**Kick-off: push-in mini ball valve for 10 mm tube**

Machine builders and maintenance fitters need a small hand shut-off that hangs in a line of plastic tube, without brackets or threaded fittings. We will make a two-way ball valve with a push-in port at each end. It is for industrial compressed air, water and oil, not drinking water. Plan for 100,000 a year.

**Must mate with**
- Plastic tube for push-in connectors to ISO 14743, 10 mm outside, ±0.1 mm, bore up to 8 mm, in both ports.

**Targets**
- 20 bar working pressure from either side, and vacuum; 30 bar proof test. No tube may leave its port on test.
- -20 to +80 °C.
- Open passage at least 7 mm across everywhere.
- At most 70 mm long. Nothing more than 25 mm above the pipe axis or 25 mm to either side of it, with the handle in any position.
- At most 100 g, since the tube carries it.
- Turned by fingers with 0.8 Nm or less. Handle along the pipe is open, across it is shut, with a firm stop at each. A hand may force a stop with 1.5 Nm.
- If the handle is lost under pressure, nothing may be blown out.
- Tubes go in and come out without tools. Freeing one takes 50 N or less.
- Users mark their lines by colour. A new colour must not mean a new valve.

**Cost**
This is a middle-priced catalogue item bought by the box. Cost counts in every piece and every assembly step, but a leak costs us the customer.

**Means**
We have a fittings maker's usual machine shop, plating line and assembly cells. Regular suppliers cover castings, pressings, mouldings, forgings, springs, sintered parts, rubber, bar and tube, and standard fasteners.

**Design reasoning**

### What 30 bar does to a small valve

The proof test sets the loads.

- Largest tube: 3 MPa × π/4 × 10.1² = 240 N.
- Tube and its O-ring together, over a 13.2 mm pocket: 3 × π/4 × 13.2² = 410 N, taken as 420 N. Whatever closes the port carries this.
- Shut ball, over a mean sealing diameter of 9.5 mm: 213 N, or 142 N at 20 bar.
- Stem, in a 6.2 mm hole: 91 N outward.

The hand adds 1.5 Nm against a stop.

### One screwed joint, not two

The ball has to get in somewhere. A centre block with two screwed ends is symmetrical, but the screwed side needs 3 mm more between ball and tube stop than a solid one. That makes 66 mm, which would fit. It loses because it adds a second thread, O-ring and leak path to every valve. I use one body with a port in it, and one end piece.

The length adds up as 22.6 mm between the tube stops and 20.2 mm for each port with its release ring: 63 mm.

### Bore and ball

A 7 mm bore would meet the brief, but 8 mm matches the widest tube and there is room for it. The ball is 13.5 mm. When it is shut, the sealing band must fit between its inner edge at 4.4 mm radius and the end of the ball's bore. A 12.5 mm ball leaves 0.4 mm there before its edges are rounded. The 13.5 mm ball leaves 0.65 mm after rounding.

The slot on top runs across the bore. In the shut position it lies along the pipe, so pressure slides the ball onto the downstream seat from either side.

### Seats that need no adjusting

PTFE seats could be loaded by screwing the end piece in until the torque feels right, but then every valve turns differently. Instead the end piece tightens onto a shoulder, and each seat is squeezed by 0.15 mm. The 0.3 mm total exceeds the ±0.19 mm by which the parts can stray, so every new valve has some squeeze, for low pressure and vacuum too. PTFE creeps, so what is left after years has to be tested. A hollow back lets each seat flex on a narrow rim.

I estimate 300 N per seat. On the sloping band that is about 420 N of normal force, so friction is 2 × 420 N × 0.1 × 5.8 mm = 0.5 Nm. This has to be measured.

### A stem that can't leave

A stem put in from outside needs a retaining nut, and a lost nut releases the stem. Mine goes in from inside. Its 8 mm collar can't pass the 6.2 mm hole, whether or not the lever is on. The stem is 10.2 mm tall, so it fits into the 14.9 mm chamber and can then be pushed up.

### Stops under the lever

A lug on the lever runs over a ledge milled into the boss. Forcing the lever goes through the lug into the body and doesn't twist the tongue or the ball, though it presses the stem sideways in its hole. The lug spans 60° and the ledge 150°, which leaves 90° of travel. A lever put on back to front can't seat, because the lug lands on the uncut rim.

The lug decides what the lever is made of. It meets the ledge's end on 1.4 x 1.8 mm, or 2.5 mm², about 5.4 mm from the stem's axis. There 1.5 Nm is 280 N, which makes about 110 MPa. Moist PA6-GF30 bears about that at room temperature and less at 80 °C. Die-cast zinc costs more and adds 6.5 g, but it yields at about 220 MPa, and at roughly three quarters of that at 80 °C.

The lever reaches 21.5 mm from the stem. At 20 mm, 0.5 Nm takes 25 N. It ends 6 mm short of the port's mouth and leaves the release ring free.

### Holding the tube

A slit acetal collet with metal teeth would hold the tube through its legs. With about 21 mm² of leg, 157 N at 20 bar is 7.5 MPa, held for years at up to 80 °C. I don't want creep in that path. A stainless grab ring takes the pull into brass, and the acetal ring only releases.

The grab ring has 16 teeth in 0.12 mm strip, with tips 9.6 mm across that cover two thirds of the tube's circumference. On test each tooth carries 15 N. With a tube in, the teeth stand so that axial force is about 1.2 times radial force. Friction alone won't hold that; the sheared edges must bite.

A sleeve clamps the grab ring on a washer. Screwing the sleeve in would add about 1 mm to the barrel's diameter and a threading job at every port. Instead the port's rim is rolled in over the sleeve's shoulder. The lip is about 0.9 mm thick where it would shear: 420 N over 44 mm² is under 10 MPa.

Pressing the release ring 1 mm opens the tips to about 10.4 mm, and the teeth push it back.

### Making 100,000 a year

- **Body:** brass CW617N, hot forged. Bar stock wide enough for the boss would weigh over 140 g per body. The dies part through the boss and two hexagon corners, so the sloping flats draw freely. The hexagon grows from 18 to 19 mm over the M16 x 1 thread, which leaves 1.5 mm of wall instead of 1.0. Nickel-chrome plated.
- **End piece:** the same brass, turned from 18 mm hexagon bar. Seat pocket and shoulder are cut in one chucking, because their distance sets the squeeze.
- **Ball, stem, sleeves, washers:** brass C360, turned. The ball is polished and chromed.
- **Seats:** turned from sintered PTFE tube, since PTFE can't be injection moulded.
- **Grab rings:** 301 spring strip, from a progressive die.
- **Lever:** zinc alloy Zamak 5, die-cast and nickel-chrome plated. **Insert and release rings:** acetal, moulded with side slides for the insert's barbs and the ring's neck.
- **Bought:** an M3 x 6 pan head screw and NBR O-rings of 4.5 x 1, 13.5 x 1.5 and 9.5 x 2. Each is squeezed about 20% and fills its groove to 78% at most.

The coloured insert snaps over the screw, so a colour change swaps one small moulding.

### Putting it together

1. Press a seat into the body.
2. Bring in the stem with its O-ring, tongue along the pipe, and push it up through the boss.
3. Slide the ball on in its shut position, and turn both open.
4. Fit seat and O-ring to the end piece and screw it in with thread locker.
5. Load each port with O-ring, washer, grab ring and sleeve. Roll the rim, then snap in the release ring.
6. Fit lever, screw with locker, and insert. Test with air, open and shut.

### Against the brief

- **Tube 10 ±0.1 mm:** met. The guides are 10.2 mm, and O-ring squeeze runs from 17 to 23%.
- **20 bar, 30 bar proof:** walls met. The most stressed, over the thread, sees 3 × 8 / 1.5 = 16 MPa, and the brass yields above 100 MPa. Tightness both ways and in vacuum: to be tested.
- **Tube held at 240 N:** to be tested in real tube, because it depends on the bite. The same test must show that the rolled rim doesn't open; its shear stress alone doesn't prove that.
- **-20 to +80 °C:** to be tested at both ends.
- **Passage:** met. It is 8 mm, or about 7.8 mm if play leaves the ball 2° short, against 7 mm.
- **Size:** met. 63 of 70 mm long, 20.8 of 25 mm above the axis, 21.5 of 25 mm to the side when shut.
- **Mass:** met, 89 of 100 g.
- **Torque 0.8 Nm:** to be tested; estimate 0.5 Nm for the seats, with the stem's O-ring and collar to add. At the largest squeeze, 0.49 mm, the seats alone would take about 0.8 Nm if force grows in step. So the ±0.19 mm must shrink, or the seats must flex more.
- **Stops:** 90° of travel met. Strength: to be tested. The zinc lug sees about 110 MPa at 1.5 Nm and yields at roughly 165 MPa when hot, but before release both stops must pass 1.5 Nm at -20 and +80 °C.
- **No blow-out:** met by the collar. 91 N loads it in shear over 14 mm², at about 6 MPa.
- **Release without tools, 50 N:** to be tested; estimate 32 N. Pushing a tube in by hand: to be tried too. The opened tips clear the largest tube by only about 0.15 mm a side, so a short press may drag.
- **Colour:** met, since only the insert differs. The release rings are drawn red too, and need a neutral colour. Changing the insert on a finished valve means squeezing its barbs free from below.
- **Air, water and oil:** NBR, PTFE and brass are usual in all three. Water at 80 °C and the users' oils: to be tested.
- **Cost:** not costed. Pieces, tooling and assembly must be priced at 100,000 a year.

Some limits stay open until the buyer has ruled on them. An empty port doesn't seal. The valve doesn't vent the line, so the user must do that before freeing a tube, which could otherwise fly out; the buyer must say whether a vent is needed. Worn seats can't be adjusted or replaced; the whole valve is.

design.py (build123d, millimetres) builds the pieces and their assembly, and ends with product, the parts list, where each made piece names the folder of its shop programs. Its other words: bodies: what moves as one, the first standing still; joins: how the copies of a body hold; joints: a tree, each at 0 in the pose drawn; holds_by: the pair that keeps a setting, or hand, or load; flexible: thin and springy; stops: copies that meet at the end of a range; order: each copy with the way it comes from, and how far; show: about six seconds of the product at work; stands: false if it is held, hung or bolted down; set: formed after fitting; bends: pressed aside as the other moves; yearly: how many are made in a year; spec: the ratings, loads, sizes and flows of such a product; turn: leaves its place by turning.

FILE: design.py
"""Push-in mini ball valve, DN10 (8 bore), 20 bar. The pipe runs along Y; the valve stands open."""
from math import cos, radians, sin, sqrt, tan

from build123d import *


# Places along the pipe (_Y) and heights (_Z) are measured from the ball's centre; angles about the stem from +X.
BREAK, FINE_BREAK = 0.3, 0.2  # chamfers of turned edges
ROOT_R = 0.4  # inside corners of mouldings and of the cast lever

# Ball and seats. The squeeze of the two seats is more than the +-0.19 by which they, the ball and the pockets can stray together
BORE, BALL_D, BALL_L, BALL_BREAK, BALL_EDGE_R = 8, 13.5, 10.3, 0.15, 0.4
SLOT_W, SLOT_Z = 2.5, 5.2
SEAT_FRONT, SEAT_BACK, SEAT_SQUEEZE, SEAT_TIGHT, BAND_D, RELIEF_Y = 4.3, 7, 0.15, 0.06, 8.8, 5.6
SEAT_RIM_D, SEAT_HOLLOW = 10.6, 0.3
POCKET_D, POCKET_Y = 12, 4.4  # the seats' pockets

# Body
BARREL_D, BARREL_Y = 17.9, -24.5
HEX_AF, HEX_Y, HEX_CHAMFER, HEX_R = 18, -6.6, 0.4, 2
STEP_Y, STEP_L, BIG_HEX_AF = 3.4, 0.8, 19
COLLAR_D, COLLAR_Y, COLLAR_RAMP, COLLAR_CHAMFER, JOINT_Y = 21.4, 10.5, 1.4, 0.9, 13
BOSS_D, BOSS_Z, BOSS_BLEND, LEDGE_Z = 12.2, 11.6, 0.6, 9.6
CHAMBER_D = 14.9  # also the thread's core
THREAD_D, PITCH, THREAD_Y, THREAD_LEAD = 16, 1, 4.5, (0.7, 1.3)  # ISO M16 x 1
GLAND_D, GLAND_LEAD, NECK_D, NECK_L, LAND_D = 16.4, (0.4, 1), 14, 2.15, 16.3  # room of the joint O-ring
STEM_HOLE, STEM_LEAD, RECESS_D, RECESS_Z = 6.2, 0.35, 8.3, 7.6
BEARING_D, LEDGE_R = 7.8, 0.8  # the wall that the ledge leaves round the stem, and its corners

# End piece
END_Y = 27.5
NUT_AF, NUT_D, NUT_Y, NUT_CHAMFER, NUT_TURN = 18, 19.5, 17.6, 0.5, 15

# Push-in 10 port to ISO 14743; depths are measured from its mouth
TUBE_D, GUIDE_D, STOP_DEPTH = 10, 10.2, 14.7
PORT_D, PORT_DEPTH, SEAL_D, SEAL_DEPTH = 15.8, 9, 13.2, 11.6
CARTRIDGE_D = 15.74  # washer, grab ring and sleeve slip into the port
LIP_D, LIP_CHAMFER, LIP_R = 14.6, (0.8, 1.2), 1  # the barrel's rim is rolled in over the sleeve's shoulder
SLEEVE_D, SLEEVE_OUT = 14.3, 1.4
SLEEVE_IN, SHOULDER_DEPTH, SLEEVE_BORE, BEAD_ROOM_D = 4, 0.2, 12.2, 13.2
GRAB_HOLE, GRAB_T, GRAB_BEND_R = 15, 0.12, 0.6
TEETH, TOOTH_ROOT, TOOTH_TIP, TOOTH_ANGLE, TOOTH_W, TIP_W, TOOTH_TAPER = 16, 7.3, 4.8, 45, 2.4, 1.3, 1
WASHER_BEVEL = [(7.4, 0), (5.15, -4.3)]

# Release ring
FLANGE_D, FLANGE_T, FLANGE_R, CROWN_D, CROWN_STEP, CROWN_H = 16.5, 1.4, 0.5, 14.6, 0.3, 1.1
MOUTH_D, MOUTH_L, HEEL_D, HEEL_L, SHANK_D, STROKE = 10.8, 1.8, 13.2, 0.6, 12, 1
BEAD_D, BEAD_LAND, NOSE_D, NOSE_L, NOSE_PLAY = 12.6, 0.3, 11, 1.65, 0.45

# Stem
STEM_D, STEM_TOP, STEM_AF, FLATS_Z = 6.14, 15.6, 4.5, 11.6
STEM_COLLAR_D, STEM_COLLAR_Z, TONGUE_W, TONGUE_Z = 8, (6.8, 7.55), 2.4, 5.4
GROOVE_D, GROOVE_Z, GROOVE_W = 4.6, 9.1, 1.3
SCREW_D, SCREW_L, TAP_DRILL, TAP_DEPTH, DRILL_DEPTH = 3, 6, 2.5, 5.4, 6.2  # ISO M3

# Lever and insert
LEVER_W, LEVER_REACH, LEVER_TAIL, LEVER_TOP, TIP_R, TAIL_R = 11.2, 21.5, 6.5, 20.8, 3, 1.5
HUB_D, HUB_Z, SPINE_R, SPINE_END, SKIRT_Z = 11.1, 11.85, 6.2, 315, (12.6, 14.8)
RIM, RIM_R, DRAFT, TRAVEL, OPEN_STOP = 1.4, 0.4, 1, 90, 270
LUG_Z, LUG_ANGLE, LUG_PLAY = 9.8, 60, 0.1
WEB_T, LEDGE_W, SOCKET_PLAY, SCREW_HOLE = 1.4, 0.4, 0.1, 3.4
INSERT_SUNK = 0.3
INSERT_T, INSERT_PLAY = 1, 0.1
LEG_Y, LEG_W, LEG_X, LEG_T, LEG_PLAY = 9, 4, 3.2, 0.9, 0.05
BARB, BARB_L, BARB_DROP, CATCH_PLAY = 0.4, 1.3, 0.1, 0.1

# O-rings, bore x cord. The tube's seals radially: the tube squeezes it against its pocket
STEM_SEAL, JOINT_SEAL, TUBE_SEAL = (4.5, 1), (13.5, 1.5), (9.5, 2)

AXIS_Z = COLLAR_D / 2
LUG_START = OPEN_STOP - LUG_ANGLE
SHUT_STOP = LUG_START - TRAVEL
UP = (Align.CENTER, Align.CENTER, Align.MIN)
DOWN = (Align.CENTER, Align.CENTER, Align.MAX)
WASHER_L = PORT_DEPTH - SLEEVE_IN - GRAB_T
SEAT_D = POCKET_D + SEAT_TIGHT
NECK_Y = JOINT_Y - GLAND_LEAD[1] - NECK_L  # the joint O-ring lies wholly behind the gland's lead-in
WEB_Z, INSERT_Z, CATCH_Z = STEM_TOP + WEB_T, LEVER_TOP - INSERT_SUNK - INSERT_T, STEM_TOP - CATCH_PLAY
LEG_BACK = [(LEG_X - LEG_T - 0.1, INSERT_Z), (LEG_X - LEG_T, CATCH_Z - BARB_L)]  # the drafted inner face of a leg

# A tooth runs straight from its knee, the end of its bend. At rest the ring's nose stands NOSE_PLAY short of it, so that it can bite;
# pressed, the nose's front edge opens the tips to 10.4 and meets them at 32 degrees to the axis, so that they push it back
SLOPE = radians(TOOTH_ANGLE)
KNEE_R, KNEE_DEPTH = TOOTH_ROOT - (GRAB_BEND_R + GRAB_T) * sin(SLOPE), (GRAB_BEND_R + GRAB_T) * (1 - cos(SLOPE))
TOOTH_L = (KNEE_R - TOOTH_TIP) / cos(SLOPE)
TOOTH_FLANK = [(0, TOOTH_W / 2), (TOOTH_TAPER, TIP_W / 2), (TOOTH_L, TIP_W / 2)]  # tapered from its knee, so that it bends evenly
NOSE_Z = -round(STROKE + SLEEVE_OUT + SLEEVE_IN + KNEE_DEPTH + (KNEE_R - NOSE_D / 2) * tan(SLOPE) - NOSE_PLAY, 2)
BEAD_Z, RIM_Z = NOSE_Z + NOSE_L + BEAD_LAND, HEEL_L + FLANGE_T
FACE_Z, SLEEVE_STEP_Z = RIM_Z + CROWN_H, SLEEVE_OUT + STROKE + BEAD_Z


def shoulder(d):
    """The point at diameter d of the sleeve's 45 degree shoulder, as (radius, depth)."""
    return d / 2, SHOULDER_DEPTH + (d - SLEEVE_D) / 2


def port_outline(mouth, inward, lip=((LIP_D / 2, 0), shoulder(LIP_D), shoulder(PORT_D))):
    """The stepped bore of a port, from the lip at its mouth to the tube stop, with lead-ins for O-ring and tube."""
    steps, depth = [*lip, (PORT_D / 2, PORT_DEPTH)], PORT_DEPTH
    for d, floor in ((SEAL_D, SEAL_DEPTH), (GUIDE_D, STOP_DEPTH)):
        steps += [(d / 2 + FINE_BREAK, depth), (d / 2, depth + 2 * FINE_BREAK), (d / 2, floor)]
        depth = floor
    return [(r, mouth + inward * depth) for r, depth in (*steps, (BORE / 2, STOP_DEPTH))]


def barrel_end(mouth, inward, size=LIP_CHAMFER):
    """The chamfer outside a port's mouth."""
    return [(BARREL_D / 2 - size[0], mouth), (BARREL_D / 2, mouth + inward * size[1])]


# Turned outlines: (radius, place on the axis)
BARREL = [(BARREL_D / 2, HEX_Y), (HEX_AF / sqrt(3), HEX_Y + HEX_CHAMFER), (BOSS_Z, HEX_Y + HEX_CHAMFER)]
GLAND = [(GLAND_D / 2 + GLAND_LEAD[0], JOINT_Y), (GLAND_D / 2, JOINT_Y - GLAND_LEAD[1]), (GLAND_D / 2, NECK_Y), (THREAD_D / 2, NECK_Y)]
POCKET = [(POCKET_D / 2 + FINE_BREAK, POCKET_Y), (POCKET_D / 2, POCKET_Y + 2 * FINE_BREAK), (POCKET_D / 2, SEAT_BACK), (BORE / 2, SEAT_BACK)]
CHAMBER = [(r, -y) for r, y in ((CHAMBER_D / 2, POCKET_Y), *POCKET)]
END_BARREL = [(BARREL_D / 2, NUT_Y), (NUT_D / 2, NUT_Y - NUT_CHAMFER)]
END_SPIGOT = [(THREAD_D / 2 - THREAD_LEAD[0], POCKET_Y), (THREAD_D / 2, POCKET_Y + THREAD_LEAD[1]), (THREAD_D / 2, NECK_Y),
              (LAND_D / 2, NECK_Y + NECK_L / 2), (LAND_D / 2, JOINT_Y), (NUT_D / 2 - FINE_BREAK, JOINT_Y), (NUT_D / 2, JOINT_Y + FINE_BREAK)]
SEAT_RELIEF = [(BAND_D / 2, sqrt(BALL_D**2 - BAND_D**2) / 2 - SEAT_SQUEEZE), (BORE / 2, RELIEF_Y)]
SEAT_CONE = [(SEAT_RIM_D / 2, SEAT_BACK), (BORE / 2, SEAT_BACK - SEAT_HOLLOW)]
STEM_SHANK = [(STEM_D / 2 - BREAK, STEM_TOP), (STEM_D / 2, STEM_TOP - BREAK), (STEM_D / 2, STEM_COLLAR_Z[1]), (STEM_COLLAR_D / 2, STEM_COLLAR_Z[1])]
SLEEVE_FOOT = [(CARTRIDGE_D / 2 - 0.1, -SLEEVE_IN), (CARTRIDGE_D / 2, FINE_BREAK - SLEEVE_IN)]
SLEEVE_RIM = [(SLEEVE_D / 2 - FINE_BREAK, SLEEVE_OUT), (SLEEVE_D / 2, SLEEVE_OUT - FINE_BREAK),
              *[(r, -depth) for r, depth in (shoulder(SLEEVE_D), shoulder(CARTRIDGE_D))]]
SLEEVE_STEP = [(BEAD_ROOM_D / 2, -SLEEVE_IN), (BEAD_ROOM_D / 2, SLEEVE_STEP_Z), (SLEEVE_BORE / 2, SLEEVE_STEP_Z)]
SLEEVE_MOUTH = [(SLEEVE_BORE / 2 + FINE_BREAK, SLEEVE_OUT), (SLEEVE_BORE / 2, SLEEVE_OUT - BREAK)]
RING_SHANK = [(NOSE_D / 2, NOSE_Z), (BEAD_D / 2, NOSE_Z + NOSE_L), (BEAD_D / 2, BEAD_Z), (SHANK_D / 2, BEAD_Z), (SHANK_D / 2, 0)]
RING_BORE = [(MOUTH_D / 2, FACE_Z), (GUIDE_D / 2 + 0.1, FACE_Z - MOUTH_L), (GUIDE_D / 2, NOSE_Z)]


def turned(outline, axis=Axis.Z, mode=Mode.ADD):
    """Revolves an outline into the part that is being built."""
    with BuildSketch(Plane.XY if axis == Axis.Y else Plane.XZ, mode=Mode.PRIVATE) as section:
        Polygon(*outline, align=None)
    return revolve(section.sketch, axis, mode=mode)


def groove(d, z, width):
    """Cuts an O-ring groove about Z, down to diameter d."""
    turned([(d / 2, z), (d, z), (d, z + width), (d / 2, z + width)], mode=Mode.SUBTRACT)


def sector(radius, start, end, z, hole=0):
    """A slice of a disc about the stem between two angles, at height z; with a hole, its inner corners are round."""
    with BuildSketch(Plane.XY.offset(z), mode=Mode.PRIVATE) as piece:
        with BuildLine():
            arc = CenterArc((0, 0), radius, start, end - start)
            Polyline(arc @ 1, (0, 0), arc @ 0)
        make_face()
        if hole:
            Circle(hole / 2, mode=Mode.SUBTRACT)
            fillet(piece.vertices().sort_by_distance((0, 0, 0))[:2], LEDGE_R)
    return piece.sketch


def hexagon(flats, y):
    """The body's section at y, one corner up."""
    with BuildSketch(Plane((0, y, 0), x_dir=(0, 0, 1), z_dir=(0, 1, 0)), mode=Mode.PRIVATE) as section:
        RegularPolygon(flats / 2, 6, major_radius=False)
        fillet(section.vertices(), HEX_R)
    return section.sketch


def make_body_middle(back=JOINT_Y, top=BOSS_Z):
    """The forged middle of the body: two hexagons, the collar and the stem boss."""
    with BuildPart() as middle:
        small, big = hexagon(HEX_AF, STEP_Y), hexagon(BIG_HEX_AF, STEP_Y + STEP_L)
        extrude(small, HEX_Y - BOSS_BLEND - STEP_Y)
        loft([small, big], ruled=True)
        extrude(big, COLLAR_Y - STEP_Y - STEP_L)
        turned([(0, COLLAR_Y - COLLAR_RAMP), (BIG_HEX_AF / 2 - 0.1, COLLAR_Y - COLLAR_RAMP),
                (COLLAR_D / 2, COLLAR_Y), (COLLAR_D / 2, back), (0, back)], Axis.Y)
        Cylinder(BOSS_D / 2, top, align=UP)
        fillet(middle.edges(Select.NEW), BOSS_BLEND)
    return middle.part


def make_body():
    with BuildPart() as body:
        add(make_body_middle())
        chamfer(body.faces().sort_by(Axis.Y)[-1].edges(), COLLAR_CHAMFER)
        # Barrel, and the shoulder that is turned with it
        turned([(0, BARREL_Y), *barrel_end(BARREL_Y, 1), BARREL[0], (0, HEX_Y)], Axis.Y)
        turned([*BARREL, (BOSS_Z, BARREL_Y), (BARREL_D / 2, BARREL_Y)], Axis.Y, Mode.SUBTRACT)
        # O-ring gland, thread, ball chamber, seat pocket and port
        turned([(0, JOINT_Y), *GLAND, (THREAD_D / 2, THREAD_Y), (CHAMBER_D / 2, THREAD_Y), *CHAMBER,
                *port_outline(BARREL_Y, 1)[::-1], (0, BARREL_Y)], Axis.Y, Mode.SUBTRACT)
        fillet(body.faces().sort_by(Axis.Y)[0].outer_wire().edges(), LIP_R)
        # Stem hole, with the recess in which the stem's collar bears
        turned([(0, 0), (RECESS_D / 2, 0), (RECESS_D / 2, RECESS_Z), (STEM_HOLE / 2 + STEM_LEAD, RECESS_Z),
                (STEM_HOLE / 2, RECESS_Z + STEM_LEAD * sqrt(3)), (STEM_HOLE / 2, BOSS_Z), (0, BOSS_Z)], mode=Mode.SUBTRACT)
        # Outside the stem's bearing, the rim is cut down between two shoulders, which stop the lever's lug
        extrude(sector(BOSS_D / 2 + 2, SHUT_STOP, OPEN_STOP, LEDGE_Z, BEARING_D), BOSS_Z, mode=Mode.SUBTRACT)
    return body.part


def make_end_piece():
    with BuildPart() as end:
        turned([*END_SPIGOT, *END_BARREL[::-1], *barrel_end(END_Y, -1)[::-1], *port_outline(END_Y, -1), *POCKET[::-1]])
        fillet(end.faces().sort_by(Axis.Z)[-1].outer_wire().edges(), LIP_R)
        groove(NECK_D, NECK_Y, NECK_L)
        with BuildSketch():
            RegularPolygon(NUT_AF / 2, 6, major_radius=False)
        extrude(amount=END_Y, mode=Mode.INTERSECT)
    return end.part


def make_ball():
    with BuildPart() as ball:
        Sphere(BALL_D / 2, rotation=(90, 0, 0))
        Box(2 * BALL_D, BALL_L, 2 * BALL_D, mode=Mode.INTERSECT)
        fillet(ball.faces().filter_by(GeomType.PLANE).edges(), BALL_EDGE_R)
        Cylinder(BORE / 2, BALL_D, rotation=(90, 0, 0), mode=Mode.SUBTRACT)
        chamfer(ball.edges(Select.NEW), BALL_BREAK)
        # The slot lies across the bore, so that the shut ball can float onto the downstream seat
        with Locations((0, 0, SLOT_Z)):
            Box(BALL_D, SLOT_W, BALL_D, align=UP, mode=Mode.SUBTRACT)
    return ball.part


def make_seat():
    """The dish stands SEAT_SQUEEZE into the ball, and is relieved inside its band, clear of the open ball's edge.
    The back is hollow: the seat stands on its rim, which beds in and lets it flex."""
    with BuildPart() as seat:
        with Locations((0, 0, SEAT_FRONT)):
            Cylinder(SEAT_D / 2, SEAT_BACK - SEAT_FRONT, align=UP)
        chamfer(seat.edges().sort_by(Axis.Z)[-1], BREAK)
        with Locations((0, 0, -SEAT_SQUEEZE)):
            Sphere(BALL_D / 2, mode=Mode.SUBTRACT)
        turned([(0, 0), *SEAT_RELIEF, *SEAT_CONE[::-1], (0, SEAT_BACK)], mode=Mode.SUBTRACT)
    return seat.part


def make_stem():
    with BuildPart() as stem:
        turned([(0, STEM_TOP), *STEM_SHANK, (STEM_COLLAR_D / 2, TONGUE_Z), (0, TONGUE_Z)])
        groove(GROOVE_D, GROOVE_Z, GROOVE_W)
        # The tongue for the ball, and the flats for the lever
        for width, z, way in ((TONGUE_W, STEM_COLLAR_Z[0], DOWN), (STEM_AF, FLATS_Z, UP)):
            with Locations((0, 0, z)), GridLocations(0, width + STEM_D, 1, 2):
                Box(2 * STEM_D, STEM_D, STEM_D, align=way, mode=Mode.SUBTRACT)
        with Locations((0, 0, STEM_TOP)):
            Hole(SCREW_D / 2, TAP_DEPTH)
            Hole(TAP_DRILL / 2, DRILL_DEPTH)
    return stem.part


def lever_outline(inset, z):
    """The lever seen from above, inset from its side, at height z."""
    half, tail, reach = LEVER_W / 2 - inset, LEVER_TAIL - inset, LEVER_REACH - inset
    back, front = -sqrt(tail**2 - half**2), sqrt(reach**2 - half**2)
    with BuildSketch(Plane.XY.offset(z), mode=Mode.PRIVATE) as outline:
        with BuildLine():
            ThreePointArc((-half, back), (0, -tail), (half, back))
            Line((half, back), (half, front))
            ThreePointArc((half, front), (0, reach), (-half, front))
            Line((-half, front), (-half, back))
        make_face()
        fillet(outline.vertices().sort_by(Axis.Y)[:2], max(TAIL_R - inset, 0.6))
        fillet(outline.vertices().sort_by(Axis.Y)[-2:], TIP_R - inset)
    return outline.sketch


def make_lever():
    with BuildPart() as lever:
        # Skirt under the grip: hollow, and shallower toward the tip
        extrude(lever_outline(0, STEM_TOP), HUB_Z - STEM_TOP, taper=2 * DRAFT)
        extrude(lever_outline(RIM + 0.2, STEM_TOP), HUB_Z - STEM_TOP, taper=-DRAFT, mode=Mode.SUBTRACT)
        with BuildSketch(Plane.YZ):
            Polygon((0, SKIRT_Z[0]), (LEVER_REACH, SKIRT_Z[1]), (LEVER_REACH, LEVER_TOP), (0, LEVER_TOP), align=None)
        extrude(amount=LEVER_W, both=True, mode=Mode.INTERSECT)
        # Hub, the spine at its back, and the stop lug under the spine
        with BuildSketch(Plane.XY.offset(STEM_TOP)):
            Circle(HUB_D / 2)
        extrude(amount=HUB_Z - STEM_TOP, taper=2 * DRAFT)
        extrude(sector(SPINE_R, LUG_START - 2, SPINE_END, STEM_TOP), HUB_Z - STEM_TOP, taper=DRAFT)
        extrude(sector(BOSS_D / 2, LUG_START, OPEN_STOP, HUB_Z, BEARING_D + 2 * LUG_PLAY), LUG_Z - HUB_Z)
        # Grip, with the insert's seat and the room for the screw
        extrude(lever_outline(0, STEM_TOP), LEVER_TOP - STEM_TOP, taper=DRAFT)
        extrude(lever_outline(RIM, LEVER_TOP), INSERT_Z - LEVER_TOP, taper=DRAFT, mode=Mode.SUBTRACT)
        fillet(lever.faces().sort_by(Axis.Z)[-1].edges(), RIM_R)
        extrude(lever_outline(RIM + LEDGE_W, LEVER_TOP), WEB_Z - LEVER_TOP, taper=DRAFT, mode=Mode.SUBTRACT)
        fillet(lever.edges().filter_by_position(Axis.Z, WEB_Z - 0.01, WEB_Z + 0.01), ROOT_R)
        # Socket on the stem's flats
        with BuildSketch(Plane.XY.offset(STEM_TOP)):
            Circle((STEM_D + SOCKET_PLAY) / 2)
            Rectangle(2 * STEM_D, STEM_AF + SOCKET_PLAY, mode=Mode.INTERSECT)
        extrude(amount=HUB_Z - STEM_TOP, mode=Mode.SUBTRACT)
        # Screw hole, and windows for the insert's legs
        with BuildSketch(Plane.XY.offset(STEM_TOP)):
            Circle(SCREW_HOLE / 2)
            window = LEG_T + 2 * BARB
            with Locations((0, LEG_Y)), GridLocations(2 * (LEG_X + LEG_PLAY) - window, 0, 2, 1):
                Rectangle(window, LEG_W + 0.4)
        extrude(amount=WEB_T, mode=Mode.SUBTRACT)
    return lever.part


def make_insert():
    with BuildPart() as insert:
        extrude(lever_outline(RIM + INSERT_PLAY, INSERT_Z), INSERT_T, taper=DRAFT)
        fillet(insert.faces().sort_by(Axis.Z)[-1].edges(), RIM_R)
        # Two legs, whose barbs catch under the lever's web
        with BuildSketch(Plane.XZ.offset(-LEG_Y)):
            Polygon((LEG_X, INSERT_Z), *LEG_BACK, (LEG_X - 0.2, CATCH_Z - BARB_L),
                    (LEG_X + BARB, CATCH_Z - 3 * BARB_DROP), (LEG_X + BARB, CATCH_Z - BARB_DROP), (LEG_X, CATCH_Z), align=None)
            mirror(about=Plane.YZ)
        extrude(amount=LEG_W / 2, both=True)
        fillet(insert.faces().filter_by(Plane.XY).sort_by(Axis.Z)[-2].inner_wires().edges().filter_by(Axis.Y), ROOT_R)
    return insert.part


def make_release_ring():
    """z = 0 is the heel behind the flange, which stops on the sleeve. The nose is a closed hoop, which doesn't give way to the teeth."""
    with BuildPart() as ring:
        turned([*RING_SHANK, (HEEL_D / 2, 0), (HEEL_D / 2, HEEL_L), (FLANGE_D / 2, HEEL_L), (FLANGE_D / 2, RIM_Z),
                (CROWN_D / 2, RIM_Z), (CROWN_D / 2 - 0.1, RIM_Z + CROWN_STEP), (MOUTH_D / 2 + BREAK, FACE_Z), *RING_BORE])
        fillet(ring.edges().filter_by(GeomType.CIRCLE).group_by(SortBy.RADIUS)[-1], FLANGE_R)
        fillet(ring.edges().filter_by_position(Axis.Z, HEEL_L - 0.01, HEEL_L + 0.01).sort_by(SortBy.RADIUS)[0], ROOT_R)
    return ring.part


def make_sleeve():
    """z = 0 is level with the port's mouth."""
    with BuildPart() as sleeve:
        turned([*SLEEVE_FOOT, *SLEEVE_RIM[::-1], *SLEEVE_MOUTH, *SLEEVE_STEP[::-1]])
    return sleeve.part


def make_grab_ring():
    """z = 0 is the face toward the sleeve. The teeth's sheared tips stand inside the tube's diameter, and bite."""
    with BuildPart() as tooth:
        bend_axis = Axis((TOOTH_ROOT, 0, -GRAB_T - GRAB_BEND_R), (0, -1, 0))
        with Locations((TOOTH_ROOT, 0, 0)):
            Box(GRAB_HOLE / 2 - TOOTH_ROOT + 0.1, TOOTH_W, GRAB_T, align=(Align.MIN, Align.CENTER, Align.MAX))
        revolve(tooth.faces().sort_by(Axis.X)[0], bend_axis, TOOTH_ANGLE)
        with BuildSketch(mode=Mode.PRIVATE) as blade:
            flank = [(TOOTH_ROOT - along, y) for along, y in TOOTH_FLANK]
            Polygon(*flank, *[(x, -y) for x, y in flank[::-1]], align=None)
        extrude(blade.sketch.rotate(bend_axis, TOOTH_ANGLE), -GRAB_T)
    with BuildPart() as ring:
        Cylinder(CARTRIDGE_D / 2, GRAB_T, align=DOWN)
        Hole(GRAB_HOLE / 2)
        with PolarLocations(0, TEETH, 180 / TEETH):
            add(tooth.part)
    return ring.part


def make_washer():
    """z = 0 is the face that carries the grab ring; the bevel leaves its teeth room to open, and leads the tube in."""
    with BuildPart() as washer:
        r = CARTRIDGE_D / 2
        turned([(r, 0), *WASHER_BEVEL, (WASHER_BEVEL[-1][0], -WASHER_L), (r - BREAK, -WASHER_L), (r, BREAK - WASHER_L)])
    return washer.part


def make_o_ring(bore, cord):
    with BuildPart() as ring:
        Torus((bore + cord) / 2, cord / 2)
    return ring.part


def make_screw():
    """ISO 7045 pan head screw."""
    with BuildPart() as screw:
        Cylinder(2.8, 2.4, align=UP)
        fillet(screw.edges().sort_by(Axis.Z)[-1], 1.3)
        Cylinder(SCREW_D / 2, SCREW_L, align=DOWN)
        with BuildSketch(Plane.XY.offset(2.4)):
            Rectangle(3, 0.7)
            Rectangle(0.7, 3)
        extrude(amount=-1.5, mode=Mode.SUBTRACT)
    return screw.part


if __name__ == "__main__":
    centre = Location((0, 0, AXIS_Z))
    near, far = centre * Rot(90, 0, 0), centre * Rot(-90, 0, 0)
    ports = [near * Pos(Z=-BARREL_Y), far * Pos(Z=END_Y)]
    seat, sleeve, washer, grab_ring, release_ring = make_seat(), make_sleeve(), make_washer(), make_grab_ring(), make_release_ring()
    assembly = Compound(children=[
        centre * make_body(),  # Body-1
        far * Rot(Z=NUT_TURN) * make_end_piece(),  # End piece-1
        centre * make_ball(),  # Ball-1
        *[side * seat for side in (near, far)],  # Seat
        centre * make_stem(),  # Stem-1
        centre * Pos(Z=GROOVE_Z + GROOVE_W / 2) * make_o_ring(*STEM_SEAL),  # Stem O-ring-1
        far * Pos(Z=NECK_Y + NECK_L / 2) * make_o_ring(*JOINT_SEAL),  # Joint O-ring-1
        centre * make_lever(),  # Lever-1
        centre * Pos(Z=WEB_Z) * make_screw(),  # Lever screw-1
        centre * make_insert(),  # Insert-1
        *[port * Pos(Z=-(PORT_DEPTH + SEAL_DEPTH) / 2) * make_o_ring(*TUBE_SEAL) for port in ports],  # Tube O-ring
        *[port * Pos(Z=-SLEEVE_IN - GRAB_T) * washer for port in ports],  # Back-up washer
        *[port * Pos(Z=-SLEEVE_IN) * grab_ring for port in ports],  # Grab ring
        *[port * sleeve for port in ports],  # Sleeve
        *[port * Pos(Z=SLEEVE_OUT + STROKE) * release_ring for port in ports],  # Release ring
    ])

PORTS = [(1, "Body-1", BARREL_Y, -1), (2, "End piece-1", END_Y, 1)]  # number, housing, mouth, outward
CENTRE, CLOCKWISE = [0, 0, AXIS_Z], [0, 0, -1]
TO_SHUT = {"at": CENTRE, "axis": CLOCKWISE, "angle": TRAVEL}

product = {
    "name": "Push-in mini ball valve",
    "yearly": 100000,
    "pieces": {
        "Body": {"folder": "body", "material": "brass CW617N", "finish": "chrome", "set": True,
                 "threads": [{"male": False, "d": THREAD_D, "pitch": PITCH, "from": [0, THREAD_Y, 0], "to": [0, NECK_Y, 0]}]},
        "End piece": {"folder": "end_piece", "material": "brass CW617N", "finish": "nickel", "set": True,
                      "threads": [{"male": True, "d": THREAD_D, "pitch": PITCH, "from": [0, 0, POCKET_Y], "to": [0, 0, NECK_Y]}]},
        "Ball": {"folder": "ball", "material": "brass C360", "finish": "chrome"},
        "Seat": {"folder": "seat", "material": "PTFE", "finish": "white plastic"},
        "Stem": {"folder": "stem", "material": "brass C360", "finish": "brass"},
        "Lever": {"folder": "lever", "material": "zinc Zamak 5", "finish": "chrome"},
        "Insert": {"folder": "insert", "material": "acetal (POM)", "finish": "#e2352b plastic"},
        "Release ring": {"folder": "release_ring", "material": "acetal (POM)", "finish": "#e2352b plastic"},
        "Sleeve": {"folder": "sleeve", "material": "brass C360", "finish": "nickel"},
        "Grab ring": {"folder": "grab_ring", "material": "stainless spring steel 301", "finish": "stainless steel", "flexible": True},
        "Back-up washer": {"folder": "washer", "material": "brass C360", "finish": "brass"},
        "Lever screw": {"bought": f"ISO7045 M{SCREW_D}x{SCREW_L}", "finish": "zinc steel"},
        **{name: {"bought": f"ORING {bore}x{cord}", "material": "rubber NBR", "finish": "black rubber"}
           for name, (bore, cord) in (("Stem O-ring", STEM_SEAL), ("Joint O-ring", JOINT_SEAL), ("Tube O-ring", TUBE_SEAL))},
    },
    "bodies": {"housing": ["Body-1"],  # the ball turns with the stem, but floats along its slot
               "spindle": ["Stem-1", "Stem O-ring-1", "Ball-1", "Lever-1", "Lever screw-1", "Insert-1"],
               **{f"ring {n}": [f"Release ring-{n}"] for n, *_ in PORTS}},
    "joins": [["Insert-1", "Lever-1", "snap"], *[[housing, f"Sleeve-{n}", "stake"] for n, housing, *_ in PORTS],
              *[[f"Seat-{n}", housing, "press"] for n, housing, *_ in PORTS],
              *[[f"Release ring-{n}", f"Sleeve-{n}", "snap"] for n, *_ in PORTS],  # snapped in, then free to slide
              ["End piece-1", "Body-1", "glue"], ["Lever screw-1", "Stem-1", "glue"]],  # thread locker in both threads
    "joints": [
        {"name": "shut", "type": "hinge", "on": "housing", "moves": "spindle", "at": CENTRE, "axis": CLOCKWISE,
         "range": [0, TRAVEL], "holds_by": ["Seat-1", "Ball-1"]},  # both seats and the stem O-ring rub
        *[{"name": f"release {n}", "type": "slide", "on": "housing", "moves": f"ring {n}", "at": [0, mouth, AXIS_Z],
           "axis": [0, -out, 0], "range": [0, STROKE]} for n, _, mouth, out in PORTS]],
    "stops": [*[{"joint": "shut", "at": at, "between": ["Lever-1", "Body-1"]} for at in (0, TRAVEL)],
              *[{"joint": f"release {n}", "at": at, "between": [f"Release ring-{n}", f"Sleeve-{n}"]} for n, *_ in PORTS for at in (0, STROKE)]],
    "bends": [[f"Grab ring-{n}", f"Release ring-{n}"] for n, *_ in PORTS],
    "order": [
        {"put": ["Body-1"]},
        {"put": ["Seat-1"], "from": [0, 1, 0], "travel": 25},
        {"group": "stem", "steps": [{"put": ["Stem-1"]}, {"put": ["Stem O-ring-1"], "from": [0, 0, 1], "travel": 10}]},
        # Stem and ball go in shut, tongue and slot along the pipe, and are turned open together, not one by one
        {"put": ["@stem"], "turn": TO_SHUT, "path": [[0, 0, -(TONGUE_Z + STEM_TOP) / 2], [0, 22, 0]]},
        {"put": ["Ball-1"], "turn": TO_SHUT, "from": [0, 1, 0], "travel": 25},
        {"group": "end", "steps": [{"put": ["End piece-1"]},
                                   {"put": ["Joint O-ring-1"], "from": [0, -1, 0], "travel": 10},
                                   {"put": ["Seat-2"], "from": [0, -1, 0], "travel": 5}]},
        {"put": ["@end"], "from": [0, 1, 0], "travel": 12},
        # Each port's rim is still straight until its sleeve is in; it is rolled before the release ring is pressed in
        *[{"put": [f"{piece}-{n}"], "from": [0, out, 0], "travel": 15} for n, _, _, out in PORTS
          for piece in ("Tube O-ring", "Back-up washer", "Grab ring", "Sleeve", "Release ring")],
        *[{"put": [copy], "from": [0, 0, 1], "travel": 12} for copy in ("Lever-1", "Lever screw-1", "Insert-1")],
    ],
    "show": [{"move": {"shut": TRAVEL}, "seconds": 2}, {"move": {"release 1": STROKE, "release 2": STROKE}, "seconds": 1},
             {"move": {"release 1": 0, "release 2": 0}, "seconds": 1}, {"move": {"shut": 0}, "seconds": 2}],
    "stands": False,
    "spec": {
        "mates": [[housing, f"push-in {TUBE_D}", [0, mouth + out * (SLEEVE_OUT + STROKE + FACE_Z), AXIS_Z], [0, out, 0]]
                  for _, housing, mouth, out in PORTS],
        "flows": [{"of": "air", "bar": 20, "in": [0, BARREL_Y + STOP_DEPTH, AXIS_Z], "out": [0, END_Y - STOP_DEPTH, AXIS_Z],
                   "open": {"shut": 0}, "shut": {"shut": TRAVEL}, "bore": BORE}],
        # 1.5 Nm is a hand forcing the lever against a stop; 420 N is the thrust on tube and O-ring in the 30 bar test, 240 N the tube's share
        "loads": [{"in": "Body-1", "bar": 20}, {"in": "End piece-1", "bar": 20}, {"joint": "shut", "newton_metres": 1.5},
                  *[{"on": f"{piece}-{n}", "newtons": thrust, "way": [0, out, 0]} for n, _, _, out in PORTS
                    for piece, thrust in (("Sleeve", 420), ("Grab ring", 240))]],
        "work": [{"drive": "shut", "by": "finger", "out": "shut", "travel": TRAVEL, "newtons": 500}],  # 0.5 Nm of friction at the ball
        "size": [21.4, 63, 31.5], "grams": 89,
    },
}
